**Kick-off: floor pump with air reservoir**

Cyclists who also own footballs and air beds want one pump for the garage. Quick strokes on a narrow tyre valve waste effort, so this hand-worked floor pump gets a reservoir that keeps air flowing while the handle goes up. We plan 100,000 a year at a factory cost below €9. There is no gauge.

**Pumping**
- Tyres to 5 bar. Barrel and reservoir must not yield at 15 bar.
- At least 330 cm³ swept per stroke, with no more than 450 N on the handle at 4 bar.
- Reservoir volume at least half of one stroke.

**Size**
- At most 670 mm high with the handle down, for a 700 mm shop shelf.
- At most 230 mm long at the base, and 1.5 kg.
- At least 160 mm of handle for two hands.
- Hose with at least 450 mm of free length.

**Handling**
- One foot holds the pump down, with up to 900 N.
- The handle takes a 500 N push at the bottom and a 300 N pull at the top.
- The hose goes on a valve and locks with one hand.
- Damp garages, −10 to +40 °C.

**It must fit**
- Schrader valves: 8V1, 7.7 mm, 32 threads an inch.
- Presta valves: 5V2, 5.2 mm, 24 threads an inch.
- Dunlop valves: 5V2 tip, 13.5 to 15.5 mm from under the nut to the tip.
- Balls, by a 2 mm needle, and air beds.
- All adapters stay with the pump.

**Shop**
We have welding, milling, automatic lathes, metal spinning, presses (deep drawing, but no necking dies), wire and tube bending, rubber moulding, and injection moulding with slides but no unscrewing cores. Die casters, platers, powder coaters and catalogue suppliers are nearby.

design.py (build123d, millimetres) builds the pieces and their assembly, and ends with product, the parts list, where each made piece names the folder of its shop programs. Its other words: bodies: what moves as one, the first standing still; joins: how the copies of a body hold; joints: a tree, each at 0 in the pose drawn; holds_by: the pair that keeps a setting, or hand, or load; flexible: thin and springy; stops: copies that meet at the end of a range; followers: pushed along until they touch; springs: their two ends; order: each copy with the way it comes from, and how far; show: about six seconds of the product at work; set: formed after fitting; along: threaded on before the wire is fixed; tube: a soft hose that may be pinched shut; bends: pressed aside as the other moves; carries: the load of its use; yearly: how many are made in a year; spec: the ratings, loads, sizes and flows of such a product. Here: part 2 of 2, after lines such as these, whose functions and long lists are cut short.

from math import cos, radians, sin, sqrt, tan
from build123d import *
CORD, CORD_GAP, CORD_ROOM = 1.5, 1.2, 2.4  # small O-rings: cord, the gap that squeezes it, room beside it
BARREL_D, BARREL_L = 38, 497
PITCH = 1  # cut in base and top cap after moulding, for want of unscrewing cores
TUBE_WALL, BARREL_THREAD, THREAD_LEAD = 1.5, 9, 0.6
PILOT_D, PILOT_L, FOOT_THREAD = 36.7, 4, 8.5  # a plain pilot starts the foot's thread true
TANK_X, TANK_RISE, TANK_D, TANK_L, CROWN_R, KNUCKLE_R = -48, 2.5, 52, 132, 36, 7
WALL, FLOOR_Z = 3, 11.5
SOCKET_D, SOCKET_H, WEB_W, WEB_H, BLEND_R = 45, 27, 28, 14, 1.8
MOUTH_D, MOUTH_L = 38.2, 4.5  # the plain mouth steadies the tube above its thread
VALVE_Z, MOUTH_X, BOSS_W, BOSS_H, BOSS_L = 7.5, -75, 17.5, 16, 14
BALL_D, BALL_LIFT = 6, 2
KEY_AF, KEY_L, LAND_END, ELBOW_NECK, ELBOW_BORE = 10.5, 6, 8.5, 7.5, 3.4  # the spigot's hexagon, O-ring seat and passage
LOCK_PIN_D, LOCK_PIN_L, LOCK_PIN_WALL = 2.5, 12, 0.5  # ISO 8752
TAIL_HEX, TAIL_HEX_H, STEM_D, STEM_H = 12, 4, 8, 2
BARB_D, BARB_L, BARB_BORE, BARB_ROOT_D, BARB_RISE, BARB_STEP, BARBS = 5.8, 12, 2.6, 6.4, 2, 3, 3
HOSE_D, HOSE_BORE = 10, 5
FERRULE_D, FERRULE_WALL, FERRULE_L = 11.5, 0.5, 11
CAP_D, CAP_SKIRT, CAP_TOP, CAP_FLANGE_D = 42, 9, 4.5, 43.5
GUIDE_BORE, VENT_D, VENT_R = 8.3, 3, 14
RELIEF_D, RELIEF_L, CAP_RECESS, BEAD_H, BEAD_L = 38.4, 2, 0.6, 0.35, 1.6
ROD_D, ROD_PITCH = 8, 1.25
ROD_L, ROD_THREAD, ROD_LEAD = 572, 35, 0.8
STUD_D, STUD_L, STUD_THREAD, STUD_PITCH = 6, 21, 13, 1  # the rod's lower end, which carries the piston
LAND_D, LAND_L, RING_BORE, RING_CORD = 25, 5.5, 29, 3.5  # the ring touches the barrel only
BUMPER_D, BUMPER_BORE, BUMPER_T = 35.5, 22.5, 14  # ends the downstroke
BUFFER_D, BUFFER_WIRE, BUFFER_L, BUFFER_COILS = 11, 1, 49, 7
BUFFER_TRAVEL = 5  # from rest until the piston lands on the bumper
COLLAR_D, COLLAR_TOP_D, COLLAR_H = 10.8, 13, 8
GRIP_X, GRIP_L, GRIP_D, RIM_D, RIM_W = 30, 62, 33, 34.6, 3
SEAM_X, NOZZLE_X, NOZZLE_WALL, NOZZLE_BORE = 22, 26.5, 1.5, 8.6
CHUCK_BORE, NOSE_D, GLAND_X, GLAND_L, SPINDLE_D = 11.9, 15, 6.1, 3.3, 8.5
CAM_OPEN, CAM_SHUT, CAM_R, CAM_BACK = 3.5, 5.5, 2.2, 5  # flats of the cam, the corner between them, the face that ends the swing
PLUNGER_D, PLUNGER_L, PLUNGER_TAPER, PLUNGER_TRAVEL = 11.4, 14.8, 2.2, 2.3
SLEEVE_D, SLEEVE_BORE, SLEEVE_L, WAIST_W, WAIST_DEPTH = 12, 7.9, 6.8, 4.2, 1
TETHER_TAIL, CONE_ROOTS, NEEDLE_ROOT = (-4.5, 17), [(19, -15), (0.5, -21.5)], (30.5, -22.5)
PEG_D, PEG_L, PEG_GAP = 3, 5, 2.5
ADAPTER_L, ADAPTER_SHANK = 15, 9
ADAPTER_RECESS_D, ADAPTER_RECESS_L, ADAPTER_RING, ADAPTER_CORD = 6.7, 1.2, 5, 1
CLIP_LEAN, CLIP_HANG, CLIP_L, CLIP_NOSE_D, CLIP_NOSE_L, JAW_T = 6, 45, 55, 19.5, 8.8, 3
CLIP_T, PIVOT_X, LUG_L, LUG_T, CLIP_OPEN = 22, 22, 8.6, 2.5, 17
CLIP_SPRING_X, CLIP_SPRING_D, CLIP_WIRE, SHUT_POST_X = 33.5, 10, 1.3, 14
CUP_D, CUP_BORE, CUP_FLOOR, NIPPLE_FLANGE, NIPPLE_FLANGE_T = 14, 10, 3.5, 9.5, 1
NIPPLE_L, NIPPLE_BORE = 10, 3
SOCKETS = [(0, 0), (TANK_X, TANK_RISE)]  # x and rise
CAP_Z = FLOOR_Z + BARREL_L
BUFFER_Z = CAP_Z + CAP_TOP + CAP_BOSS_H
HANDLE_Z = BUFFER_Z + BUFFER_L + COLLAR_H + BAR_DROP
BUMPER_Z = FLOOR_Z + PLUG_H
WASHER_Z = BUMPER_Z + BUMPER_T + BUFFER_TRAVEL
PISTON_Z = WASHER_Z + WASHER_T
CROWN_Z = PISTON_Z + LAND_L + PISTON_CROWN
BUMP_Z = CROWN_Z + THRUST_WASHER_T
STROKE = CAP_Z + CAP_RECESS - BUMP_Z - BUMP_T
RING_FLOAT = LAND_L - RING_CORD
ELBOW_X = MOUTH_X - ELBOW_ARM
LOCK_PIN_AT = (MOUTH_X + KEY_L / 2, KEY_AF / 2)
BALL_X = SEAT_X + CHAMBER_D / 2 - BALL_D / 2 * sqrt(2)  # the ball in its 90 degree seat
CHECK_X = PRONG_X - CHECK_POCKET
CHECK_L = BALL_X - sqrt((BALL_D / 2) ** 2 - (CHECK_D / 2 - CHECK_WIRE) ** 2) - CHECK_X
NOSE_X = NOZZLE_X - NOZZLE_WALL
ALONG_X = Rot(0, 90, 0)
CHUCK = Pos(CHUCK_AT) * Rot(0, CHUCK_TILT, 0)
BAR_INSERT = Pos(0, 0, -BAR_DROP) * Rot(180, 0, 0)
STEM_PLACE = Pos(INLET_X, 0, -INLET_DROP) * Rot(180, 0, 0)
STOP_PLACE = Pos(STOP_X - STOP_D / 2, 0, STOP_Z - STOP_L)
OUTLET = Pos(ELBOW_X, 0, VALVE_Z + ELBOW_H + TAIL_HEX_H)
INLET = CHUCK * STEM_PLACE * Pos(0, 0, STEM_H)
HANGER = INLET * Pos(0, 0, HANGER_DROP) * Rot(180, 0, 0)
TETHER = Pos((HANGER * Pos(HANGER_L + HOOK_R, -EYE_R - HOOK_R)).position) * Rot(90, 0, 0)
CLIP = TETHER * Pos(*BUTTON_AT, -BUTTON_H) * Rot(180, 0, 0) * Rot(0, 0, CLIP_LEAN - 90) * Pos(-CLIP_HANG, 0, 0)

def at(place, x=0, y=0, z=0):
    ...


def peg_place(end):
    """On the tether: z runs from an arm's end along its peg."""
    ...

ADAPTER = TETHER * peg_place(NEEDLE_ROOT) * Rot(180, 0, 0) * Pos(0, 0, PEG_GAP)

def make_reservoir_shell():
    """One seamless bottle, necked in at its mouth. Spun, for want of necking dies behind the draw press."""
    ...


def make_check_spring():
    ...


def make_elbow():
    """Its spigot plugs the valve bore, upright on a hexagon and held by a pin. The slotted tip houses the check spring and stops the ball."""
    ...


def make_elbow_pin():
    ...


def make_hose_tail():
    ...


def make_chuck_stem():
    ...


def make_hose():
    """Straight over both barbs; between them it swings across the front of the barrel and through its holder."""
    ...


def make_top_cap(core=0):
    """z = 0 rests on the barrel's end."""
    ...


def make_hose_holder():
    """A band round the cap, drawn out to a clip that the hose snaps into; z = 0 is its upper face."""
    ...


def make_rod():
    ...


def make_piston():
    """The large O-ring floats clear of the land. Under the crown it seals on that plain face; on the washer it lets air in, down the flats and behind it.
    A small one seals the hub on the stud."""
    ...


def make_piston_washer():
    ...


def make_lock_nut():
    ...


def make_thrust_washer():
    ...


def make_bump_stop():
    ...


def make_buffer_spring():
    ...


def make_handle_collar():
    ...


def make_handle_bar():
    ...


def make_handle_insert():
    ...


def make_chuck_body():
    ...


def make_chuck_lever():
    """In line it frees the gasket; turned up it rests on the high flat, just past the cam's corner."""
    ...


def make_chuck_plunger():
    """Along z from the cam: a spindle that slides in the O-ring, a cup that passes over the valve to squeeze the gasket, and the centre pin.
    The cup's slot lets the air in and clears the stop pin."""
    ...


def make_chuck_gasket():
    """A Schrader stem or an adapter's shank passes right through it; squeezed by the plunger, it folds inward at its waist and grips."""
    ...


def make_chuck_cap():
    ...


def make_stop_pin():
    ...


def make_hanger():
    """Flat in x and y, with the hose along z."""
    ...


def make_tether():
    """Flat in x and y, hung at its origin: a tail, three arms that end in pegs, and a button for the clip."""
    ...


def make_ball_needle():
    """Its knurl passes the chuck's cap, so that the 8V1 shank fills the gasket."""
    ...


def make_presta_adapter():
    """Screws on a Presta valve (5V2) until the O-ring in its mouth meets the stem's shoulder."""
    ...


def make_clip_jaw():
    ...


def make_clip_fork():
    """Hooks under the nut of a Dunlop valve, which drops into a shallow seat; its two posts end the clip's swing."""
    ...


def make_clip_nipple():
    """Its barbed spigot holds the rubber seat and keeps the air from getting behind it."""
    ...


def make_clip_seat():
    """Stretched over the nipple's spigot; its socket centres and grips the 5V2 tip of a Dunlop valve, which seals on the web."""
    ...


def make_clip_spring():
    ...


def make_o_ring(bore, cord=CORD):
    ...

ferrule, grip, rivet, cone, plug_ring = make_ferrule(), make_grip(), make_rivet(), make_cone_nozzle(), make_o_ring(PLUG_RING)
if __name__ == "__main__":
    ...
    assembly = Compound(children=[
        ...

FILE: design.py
        Pos(TANK_X, 0, FLOOR_Z + TANK_RISE) * make_reservoir_shell(),  # Reservoir shell-1
        Pos(BALL_X, 0, VALVE_Z) * Sphere(BALL_D / 2),  # Check ball-1
        Pos(CHECK_X, 0, VALVE_Z) * ALONG_X * make_check_spring(),  # Check spring-1
        Pos(ELBOW_X, 0, VALVE_Z) * make_elbow(),  # Elbow-1

        Pos(MOUTH_X + LAND_END + CORD_ROOM / 2, 0, VALVE_Z) * ALONG_X * make_o_ring(ELBOW_NECK),  # Elbow O-ring-1
        Pos(*LOCK_PIN_AT, VALVE_Z + LOCK_PIN_L / 2) * make_elbow_pin(),  # Elbow pin-1
        OUTLET * Pos(0, 0, -TAIL_HEX_H) * make_hose_tail(),  # Hose tail-1
        make_hose(),  # Hose-1
        *[end * Pos(0, 0, (BARB_L - FERRULE_L) / 2) * ferrule for end in (OUTLET, INLET)],  # Ferrule
        Pos(0, 0, CAP_Z) * make_top_cap(),  # Top cap-1
        Pos(0, 0, CAP_Z) * make_hose_holder(),  # Hose holder-1
        Pos(0, 0, BUMP_Z - STUD_L) * make_rod(),  # Rod-1
        Pos(0, 0, WASHER_Z) * Rot(180, 0, 0) * make_lock_nut(),  # Lock nut-1
        Pos(0, 0, WASHER_Z) * make_piston_washer(),  # Piston washer-1
        Pos(0, 0, PISTON_Z) * make_piston(),  # Piston-1
        Pos(0, 0, PISTON_Z + LAND_L - RING_CORD / 2) * make_o_ring(RING_BORE, RING_CORD),  # Piston O-ring-1
        Pos(0, 0, CROWN_Z - CORD_ROOM / 2) * make_o_ring(STUD_D),  # Stud O-ring-1
        Pos(0, 0, CROWN_Z) * make_thrust_washer(),  # Thrust washer-1
        Pos(0, 0, BUMP_Z) * make_bump_stop(),  # Bump stop-1
        Pos(0, 0, BUFFER_Z) * make_buffer_spring(),  # Buffer spring-1
        Pos(0, 0, BUFFER_Z + BUFFER_L) * make_handle_collar(),  # Handle collar-1
        Pos(0, 0, HANDLE_Z) * make_handle_bar(),  # Handle bar-1
        Pos(0, 0, HANDLE_Z) * BAR_INSERT * make_handle_insert(),  # Handle insert-1
        *[Rot(0, 0, turn) * Pos(GRIP_X, 0, HANDLE_Z) * grip for turn in (0, 180)],  # Grip
        CHUCK * make_chuck_body(),  # Chuck body-1
        CHUCK * STEM_PLACE * make_chuck_stem(),  # Chuck stem-1
        CHUCK * make_chuck_lever(),  # Chuck lever-1
        CHUCK * Rot(90, 0, 0) * rivet,  # Rivet-1
        CHUCK * Pos(CAM_OPEN, 0, 0) * ALONG_X * make_chuck_plunger(),  # Chuck plunger-1
        CHUCK * Pos(GLAND_X + CORD / 2, 0, 0) * ALONG_X * make_o_ring(SPINDLE_D),  # Plunger O-ring-1
        CHUCK * STOP_PLACE * make_stop_pin(),  # Stop pin-1
        CHUCK * Pos(NOSE_X - SLEEVE_L, 0, 0) * ALONG_X * make_chuck_gasket(),  # Chuck gasket-1
        CHUCK * Pos(SEAM_X, 0, 0) * ALONG_X * make_chuck_cap(),  # Chuck cap-1
        HANGER * make_hanger(),  # Hanger-1
        TETHER * make_tether(),  # Tether-1
        *[TETHER * peg_place(end) * Pos(0, 0, PEG_GAP) * cone for end in CONE_ROOTS],  # Cone nozzle
        TETHER * peg_place(NEEDLE_ROOT) * Pos(0, 0, PEG_GAP) * make_ball_needle(),  # Ball needle-1

        ADAPTER * make_presta_adapter(),  # Presta adapter-1
        ADAPTER * Pos(0, 0, ADAPTER_L - ADAPTER_RECESS_L + ADAPTER_CORD / 3) * make_o_ring(ADAPTER_RING, ADAPTER_CORD),  # Adapter O-ring-1

        CLIP * make_clip_jaw(),  # Clip jaw-1
        CLIP * Pos(0, 0, CLIP_T) * Rot(180, 0, 0) * make_clip_fork(),  # Clip fork-1
        CLIP * Pos(PIVOT_X, 0, CLIP_T / 2) * Rot(90, 0, 0) * rivet,  # Rivet-2
        CLIP * Pos(CLIP_SPRING_X, 0, JAW_T) * make_clip_spring(),  # Clip spring-1
        CLIP * Pos(0, 0, -NIPPLE_L) * make_clip_nipple(),  # Clip nipple-1
        CLIP * Pos(0, 0, CUP_FLOOR) * make_clip_seat(),  # Clip seat-1
    ])


def way(place, x=0, y=0, z=0):
    return [round(v, 5) for v in (place * Pos(x, y, z)).position - place.position]


def thread(male, d, start, end, pitch=PITCH):
    """start and end: points, or heights on the piece's z axis."""
    start, end = ([0, 0, p] if isinstance(p, (int, float)) else p for p in (start, end))
    return {"male": male, "d": d, "pitch": pitch, "from": start, "to": end}


def made(folder, material, finish, *threads, **more):
    return {"folder": folder, "material": material, "finish": finish, **({"threads": list(threads)} if threads else {}), **more}


ORANGE, RED, BLACK = "#e07f16 paint", "#8e1420 paint", "#1c1c1c plastic"
CHUCK_OUT, CLIP_IN = way(CHUCK, x=1), way(CLIP, z=1)
BELOW_PISTON = [0, 0, BUMPER_Z + BUMPER_T / 2]
TUBE_THREAD = thread(True, BARREL_D, PILOT_L + 1, PILOT_L + FOOT_THREAD)
product = {
    "name": "Floor pump with air reservoir",
    "yearly": 100000,
    "pieces": {
        "Base": made("base", "PP-GF30", BLACK, *[thread(False, BARREL_D, [x, 0, rise + SOCKET_H - MOUTH_L], [x, 0, rise + FLOOR_Z + PILOT_L]) for x, rise in SOCKETS]),
        "Socket O-ring": {"bought": "ORING 32.5x1.5"},
        "Barrel": made("barrel", "mild steel S235", ORANGE, TUBE_THREAD, thread(True, BARREL_D, BARREL_L - BARREL_THREAD, BARREL_L - 1)),
        "Foot bumper": made("foot_bumper", "rubber NBR", "black rubber"),
        "Reservoir shell": made("reservoir_shell", "aluminium 3003-H14", RED, TUBE_THREAD),
        "Check ball": {"bought": "valve ball 6 mm, NBR", "material": "rubber NBR", "finish": "black rubber", "grams": 0.14},
        "Check spring": made("check_spring", "stainless steel 304", "stainless steel"),
        "Elbow": made("elbow", "PA6-GF30", BLACK),
        "Elbow O-ring": {"bought": "ORING 7.5x1.5"},
        "Elbow pin": {"bought": "slotted spring pin ISO 8752 2.5 x 12, heavy duty, 4.38 kN", "material": "spring steel", "finish": "oiled spring steel", "grams": 0.28, "flexible": True},
        "Hose tail": made("hose_tail", "brass C360", "nickel"),
        "Hose": {"bought": "braided air hose 10 x 5, 560 long, 20 bar", "material": "rubber NBR", "finish": "#962a18 rubber", "grams": 42, "tube": HOSE_D},
        "Ferrule": made("ferrule", "aluminium 3003-H14", "aluminium", set=True),
        "Top cap": made("top_cap", "acetal (POM)", "#55564f plastic", thread(False, BARREL_D, -CAP_SKIRT, -RELIEF_L)),
        "Hose holder": made("hose_holder", "PP", "#aaa89c plastic"),
        "Rod": made("rod", "steel C45", "blackened steel", thread(True, STUD_D, 0, STUD_THREAD, STUD_PITCH), thread(True, ROD_D, ROD_L - ROD_THREAD, ROD_L, ROD_PITCH)),
        "Lock nut": {"bought": "ISO7040 M6"},
        "Piston washer": made("piston_washer", "steel DC01", "zinc steel"),
        "Piston": made("piston", "acetal (POM)", "white plastic"),
        "Piston O-ring": {"bought": "ORING 29x3.5"},
        "Stud O-ring": {"bought": "ORING 6x1.5"},
        "Thrust washer": {"bought": "large or penny washer ISO7093 M6, 18 x 1.6, zinc steel", "material": "mild steel", "finish": "zinc steel", "grams": 2.8},
        "Bump stop": made("bump_stop", "rubber NBR", "black rubber"),
        "Buffer spring": made("buffer_spring", "spring steel", "zinc steel", flexible=True),
        "Handle collar": made("handle_collar", "cold-heading steel C10C", "zinc steel", thread(False, ROD_D, 0, COLLAR_H, ROD_PITCH)),
        "Handle bar": made("handle_bar", "PP-GF30", "#d65c0e plastic"),
        "Handle insert": {"bought": "INSERT M8x25"},
        "Grip": made("grip", "TPE", "#fa6e1e plastic"),
        "Chuck body": made("chuck_body", "PA6-GF30", BLACK),
        "Chuck stem": made("chuck_stem", "brass C360", "nickel"),
        "Chuck lever": made("chuck_lever", "PA6-GF30", BLACK),
        "Rivet": {"bought": "tubular rivet 4 x 0.5 x 18, DIN 7340, steel, grips 15.6", "material": "zinc steel", "finish": "zinc steel", "grams": 0.85, "set": True},
        "Chuck plunger": made("chuck_plunger", "acetal (POM)", "white plastic"),
        "Plunger O-ring": {"bought": "ORING 8.5x1.5"},
        "Stop pin": {"bought": "ISO2338 2.5x10"},
        "Chuck gasket": made("chuck_gasket", "rubber NBR", "black rubber"),
        "Chuck cap": made("chuck_cap", "PA6-GF30", BLACK),
        "Hanger": made("hanger", "stainless spring steel 301", "stainless steel"),
        "Tether": made("tether", "TPU", "#d8d5cc plastic"),
        "Cone nozzle": made("cone_nozzle", "PP", "#69655f plastic"),
        "Ball needle": {"bought": "ball inflating needle 2 mm, 8V1 shank, nickel-plated brass", "material": "brass", "finish": "nickel", "grams": 2.9},
        "Presta adapter": made("presta_adapter", "brass C360", "nickel"),
        "Adapter O-ring": {"bought": "ORING 5x1"},
        "Clip jaw": made("clip_jaw", "PA6-GF30", BLACK),
        "Clip fork": made("clip_fork", "PA6-GF30", BLACK),
        "Clip spring": made("clip_spring", "spring steel", "zinc steel"),
        "Clip nipple": made("clip_nipple", "brass C360", "nickel"),
        "Clip seat": made("clip_seat", "rubber NBR", "black rubber"),
    },
    "bodies": {
        "frame": ["Base-1"],
        "handle": ["Rod-1", "Lock nut-1", "Piston washer-1", "Piston-1", "Stud O-ring-1", "Thrust washer-1", "Bump stop-1", "Handle collar-1", "Handle bar-1", "Handle insert-1", "Grip-1", "Grip-2"],
        "piston ring": ["Piston O-ring-1"],
        "ball": ["Check ball-1"],
        "lever": ["Chuck lever-1"],
        "plunger": ["Chuck plunger-1"],
        "fork": ["Clip fork-1"],
    },
    "joins": [
        ["Foot bumper-1", "Barrel-1", "press"],
        ["Elbow pin-1", "Base-1", "press"],
        ["Elbow-1", "Hose tail-1", "overmould"], ["Chuck body-1", "Chuck stem-1", "overmould"],
        ["Hose-1", "Hose tail-1", "press"], ["Hose-1", "Chuck stem-1", "press"],
        ["Ferrule-1", "Hose-1", "crimp"], ["Ferrule-2", "Hose-1", "crimp"],
        ["Hose holder-1", "Top cap-1", "snap"],
        ["Bump stop-1", "Rod-1", "press"],
        ["Handle bar-1", "Handle insert-1", "overmould"],
        ["Grip-1", "Handle bar-1", "press"], ["Grip-2", "Handle bar-1", "press"],
        ["Rivet-1", "Chuck body-1", "stake"], ["Rivet-2", "Clip jaw-1", "stake"],
        ["Stop pin-1", "Chuck body-1", "glue"],  # which also seals its hole
        ["Chuck cap-1", "Chuck body-1", "weld"],  # ultrasonic shear joint
        ["Hanger-1", "Hose-1", "clamp"],
        ["Tether-1", "Hanger-1", "press"],
        ["Clip jaw-1", "Tether-1", "snap"],
        *[[adapter, "Tether-1", "press"] for adapter in ("Cone nozzle-1", "Cone nozzle-2", "Ball needle-1", "Presta adapter-1")],
        ["Adapter O-ring-1", "Presta adapter-1", "press"],
        ["Clip jaw-1", "Clip nipple-1", "overmould"], ["Clip seat-1", "Clip jaw-1", "press"],
    ],
    "joints": [
        {"name": "stroke", "type": "slide", "on": "frame", "moves": "handle", "at": [0, 0, CAP_Z], "axis": [0, 0, 1], "range": [-BUFFER_TRAVEL, STROKE], "holds_by": "hand"},
        # At each reversal the barrel's friction holds the ring back until the crown or the washer meets it
        {"name": "intake", "type": "slide", "on": "handle", "moves": "piston ring", "at": [0, 0, PISTON_Z], "axis": [0, 0, -1], "range": [0, RING_FLOAT],
         "holds_by": ["Piston O-ring-1", "Barrel-1"]},
        {"name": "check", "type": "slide", "on": "frame", "moves": "ball", "at": [BALL_X, 0, VALVE_Z], "axis": [-1, 0, 0], "range": [0, BALL_LIFT], "holds_by": "load"},
        {"name": "lock", "type": "hinge", "on": "frame", "moves": "lever", "at": at(CHUCK), "axis": [0, 1, 0], "range": [0, 90],
         "holds_by": ["Chuck lever-1", "Chuck plunger-1"]},
        {"name": "squeeze", "type": "slide", "on": "frame", "moves": "plunger", "at": at(CHUCK, x=CAM_OPEN), "axis": CHUCK_OUT, "range": [0, PLUNGER_TRAVEL]},
        {"name": "clip", "type": "hinge", "on": "frame", "moves": "fork", "at": at(CLIP, PIVOT_X, 0, CLIP_T / 2), "axis": way(CLIP, y=1), "range": [0, CLIP_OPEN]},
    ],
    "stops": [
        {"joint": "stroke", "at": -BUFFER_TRAVEL, "between": ["Piston washer-1", "Foot bumper-1"]},
        {"joint": "stroke", "at": STROKE, "between": ["Bump stop-1", "Top cap-1"]},
        {"joint": "intake", "at": 0, "between": ["Piston O-ring-1", "Piston-1"]},
        {"joint": "intake", "at": RING_FLOAT, "between": ["Piston O-ring-1", "Piston washer-1"]},
        {"joint": "check", "at": 0, "between": ["Check ball-1", "Base-1"]},
        {"joint": "check", "at": BALL_LIFT, "between": ["Check ball-1", "Elbow-1"]},
        {"joint": "lock", "at": 0, "between": ["Chuck lever-1", "Chuck body-1"]},
        {"joint": "lock", "at": 90, "between": ["Chuck lever-1", "Chuck body-1"]},
        {"joint": "clip", "at": 0, "between": ["Clip fork-1", "Clip jaw-1"]},
        {"joint": "clip", "at": CLIP_OPEN, "between": ["Clip fork-1", "Clip jaw-1"]},
    ],
    "followers": [{"joint": "squeeze", "between": ["Chuck plunger-1", "Chuck lever-1"], "toward": -1}],
    # The buffer spring is loose on the rod: the collar squeezes it at the end of the downstroke and leaves it behind on the upstroke
    "bends": [["Buffer spring-1", "Handle collar-1"]],
    "springs": [
        {"copy": "Chuck gasket-1", "from": ["frame", at(CHUCK, x=NOSE_X)], "to": ["plunger", at(CHUCK, x=NOSE_X - SLEEVE_L)]},  # it returns the plunger
        {"copy": "Check spring-1", "from": ["frame", [CHECK_X, 0, VALVE_Z]], "to": ["ball", [CHECK_X + CHECK_L, 0, VALVE_Z]]},
        {"copy": "Clip spring-1", "from": ["frame", at(CLIP, CLIP_SPRING_X, 0, JAW_T)], "to": ["fork", at(CLIP, CLIP_SPRING_X, 0, CLIP_T - JAW_T)]},
    ],
    "order": [
        {"put": ["Base-1"]},
        {"put": ["Socket O-ring-1", "Socket O-ring-2"], "from": [0, 0, 1], "travel": 25},
        # Reservoir, barrel, cap, nut, collar and bar are screwed home along their moves
        {"put": ["Reservoir shell-1"], "from": [0, 0, 1], "travel": 20},
        {"group": "cylinder", "steps": [{"put": ["Barrel-1"]}, {"put": ["Foot bumper-1"], "from": [0, 0, -1], "travel": 20}]},
        {"put": ["@cylinder"], "from": [0, 0, 1], "travel": 20},
        {"group": "piston rod", "steps": [
            {"put": ["Rod-1"]},
            {"put": ["Thrust washer-1"], "from": [0, 0, -1], "travel": 35},
            {"put": ["Stud O-ring-1"], "from": [0, 0, -1], "travel": 35},
            {"put": ["Piston-1"], "from": [0, 0, -1], "travel": 35},
            {"put": ["Piston O-ring-1"], "from": [0, 0, -1], "travel": 35},
            {"put": ["Piston washer-1"], "from": [0, 0, -1], "travel": 25},
            {"put": ["Lock nut-1"], "from": [0, 0, -1], "travel": 25},
            {"put": ["Bump stop-1"], "from": [0, 0, 1], "travel": ROD_L}]},
        {"put": ["@piston rod"], "from": [0, 0, 1], "travel": BARREL_L},
        {"group": "cap", "steps": [{"put": ["Top cap-1"]}, {"put": ["Hose holder-1"], "from": [0, 0, -1], "travel": 20}]},
        {"put": ["@cap"], "from": [0, 0, 1], "travel": 100},
        {"put": ["Buffer spring-1"], "from": [0, 0, 1], "travel": 90},
        {"put": ["Handle collar-1"], "from": [0, 0, 1], "travel": 45},
        {"group": "bar", "steps": [{"put": ["Handle bar-1"]}, {"put": ["Handle insert-1"], "from": [0, 0, -1], "travel": 30}]},
        {"put": ["@bar"], "from": [0, 0, 1], "travel": 30},
        {"put": ["Grip-1"], "from": [1, 0, 0], "travel": GRIP_L + 5},
        {"put": ["Grip-2"], "from": [-1, 0, 0], "travel": GRIP_L + 5},
        # Elbow, chuck body and clip jaw, like the bar, are moulded round their brass inserts
        {"group": "outlet", "steps": [
            {"put": ["Hose tail-1"]},
            {"put": ["Elbow-1"], "from": [0, 0, -1], "travel": 20},
            {"put": ["Elbow O-ring-1"], "from": [1, 0, 0], "travel": 30},
            {"put": ["Check spring-1"], "from": [1, 0, 0], "travel": 15}]},
        {"group": "chuck piston", "steps": [{"put": ["Chuck plunger-1"]}, {"put": ["Plunger O-ring-1"], "from": way(CHUCK, x=-1), "travel": 8}]},
        {"group": "chuck", "steps": [
            {"put": ["Chuck stem-1"]},
            {"put": ["Chuck body-1"], "from": way(CHUCK, z=1), "travel": 20},
            {"put": ["Chuck lever-1"], "from": way(CHUCK, z=1), "travel": 20},
            {"put": ["Rivet-1"], "from": [0, -1, 0], "travel": 25},
            {"put": ["@chuck piston"], "from": CHUCK_OUT, "travel": 25},
            {"put": ["Stop pin-1"], "from": way(CHUCK, z=-1), "travel": 12},
            {"put": ["Chuck gasket-1"], "from": CHUCK_OUT, "travel": 15},
            {"put": ["Chuck cap-1"], "from": CHUCK_OUT, "travel": 15}]},
        # Both ferrules are crimped on the bench; the finished hose is plugged into the base, and bent into its holder
        {"group": "hose", "steps": [
            {"put": ["Hose-1"]},
            {"put": ["Hanger-1"], "along": "Hose-1"},
            {"put": ["Ferrule-1", "Ferrule-2"], "along": "Hose-1"},
            {"put": ["@outlet"], "from": [0, 0, -1], "travel": 20},
            {"put": ["@chuck"], "from": way(CHUCK, z=1), "travel": 20}]},
        {"put": ["Check ball-1"], "from": [-1, 0, 0], "travel": 50},
        {"put": ["@hose"], "from": [-1, 0, 0], "travel": 40},
        {"put": ["Elbow pin-1"], "from": [0, 0, -1], "travel": 15},
        {"group": "clip", "steps": [
            {"put": ["Clip nipple-1"]},
            {"put": ["Clip jaw-1"], "from": way(CLIP, z=-1), "travel": 30},
            {"put": ["Clip seat-1"], "from": CLIP_IN, "travel": 10},
            {"put": ["Clip spring-1"], "from": CLIP_IN, "travel": 15},
            {"put": ["Clip fork-1"], "from": CLIP_IN, "travel": 20},
            {"put": ["Rivet-2"], "from": way(CLIP, y=1), "travel": 25}]},
        {"put": ["Tether-1"], "along": "Hanger-1"},
        {"put": ["Cone nozzle-1", "Cone nozzle-2", "Ball needle-1"], "from": way(ADAPTER, z=-1), "travel": 10},
        {"put": ["Presta adapter-1"], "from": way(ADAPTER, z=1), "travel": 10},
        {"put": ["Adapter O-ring-1"], "from": way(ADAPTER, z=1), "travel": 5},
        {"put": ["@clip"], "from": CLIP_IN, "travel": 20},
    ],
    "show": [
        {"move": {"lock": 90}, "seconds": 0.7},
        {"move": {"stroke": STROKE, "intake": RING_FLOAT}, "seconds": 1.1},
        {"move": {"stroke": -BUFFER_TRAVEL, "intake": 0, "check": BALL_LIFT}, "seconds": 1.1},
        {"move": {"stroke": STROKE, "intake": RING_FLOAT, "check": 0}, "seconds": 1.1},
        {"move": {"stroke": -BUFFER_TRAVEL, "intake": 0, "check": BALL_LIFT}, "seconds": 1.1},
        {"move": {"lock": 0, "check": 0, "stroke": 0}, "seconds": 0.7},
    ],
    "carries": [{"on": ["Base-1"], "newtons": 1000}],
    "spec": {
        "size": [207, None, 606],
        "grams": 1370,
        "work": [{"drive": "lock", "by": "finger", "out": "squeeze", "travel": CAM_SHUT - CAM_OPEN, "newtons": 120}],
        "loads": [{"in": "Barrel-1", "bar": 6}, {"in": "Reservoir shell-1", "bar": 6}, {"on": "Handle bar-1", "newtons": 600, "way": [0, 0, -1]}],
        "flows": [
            {"of": "air", "bar": 6, "in": BELOW_PISTON, "out": at(CHUCK, x=SEAM_X), "open": {"check": BALL_LIFT}, "shut": {"check": 0}, "bore": 1.5},
            {"of": "air", "bar": 1, "in": [0, VENT_R, CAP_Z + 1], "out": BELOW_PISTON, "open": {"intake": RING_FLOAT}, "shut": {"intake": 0}},
        ],
    },
}
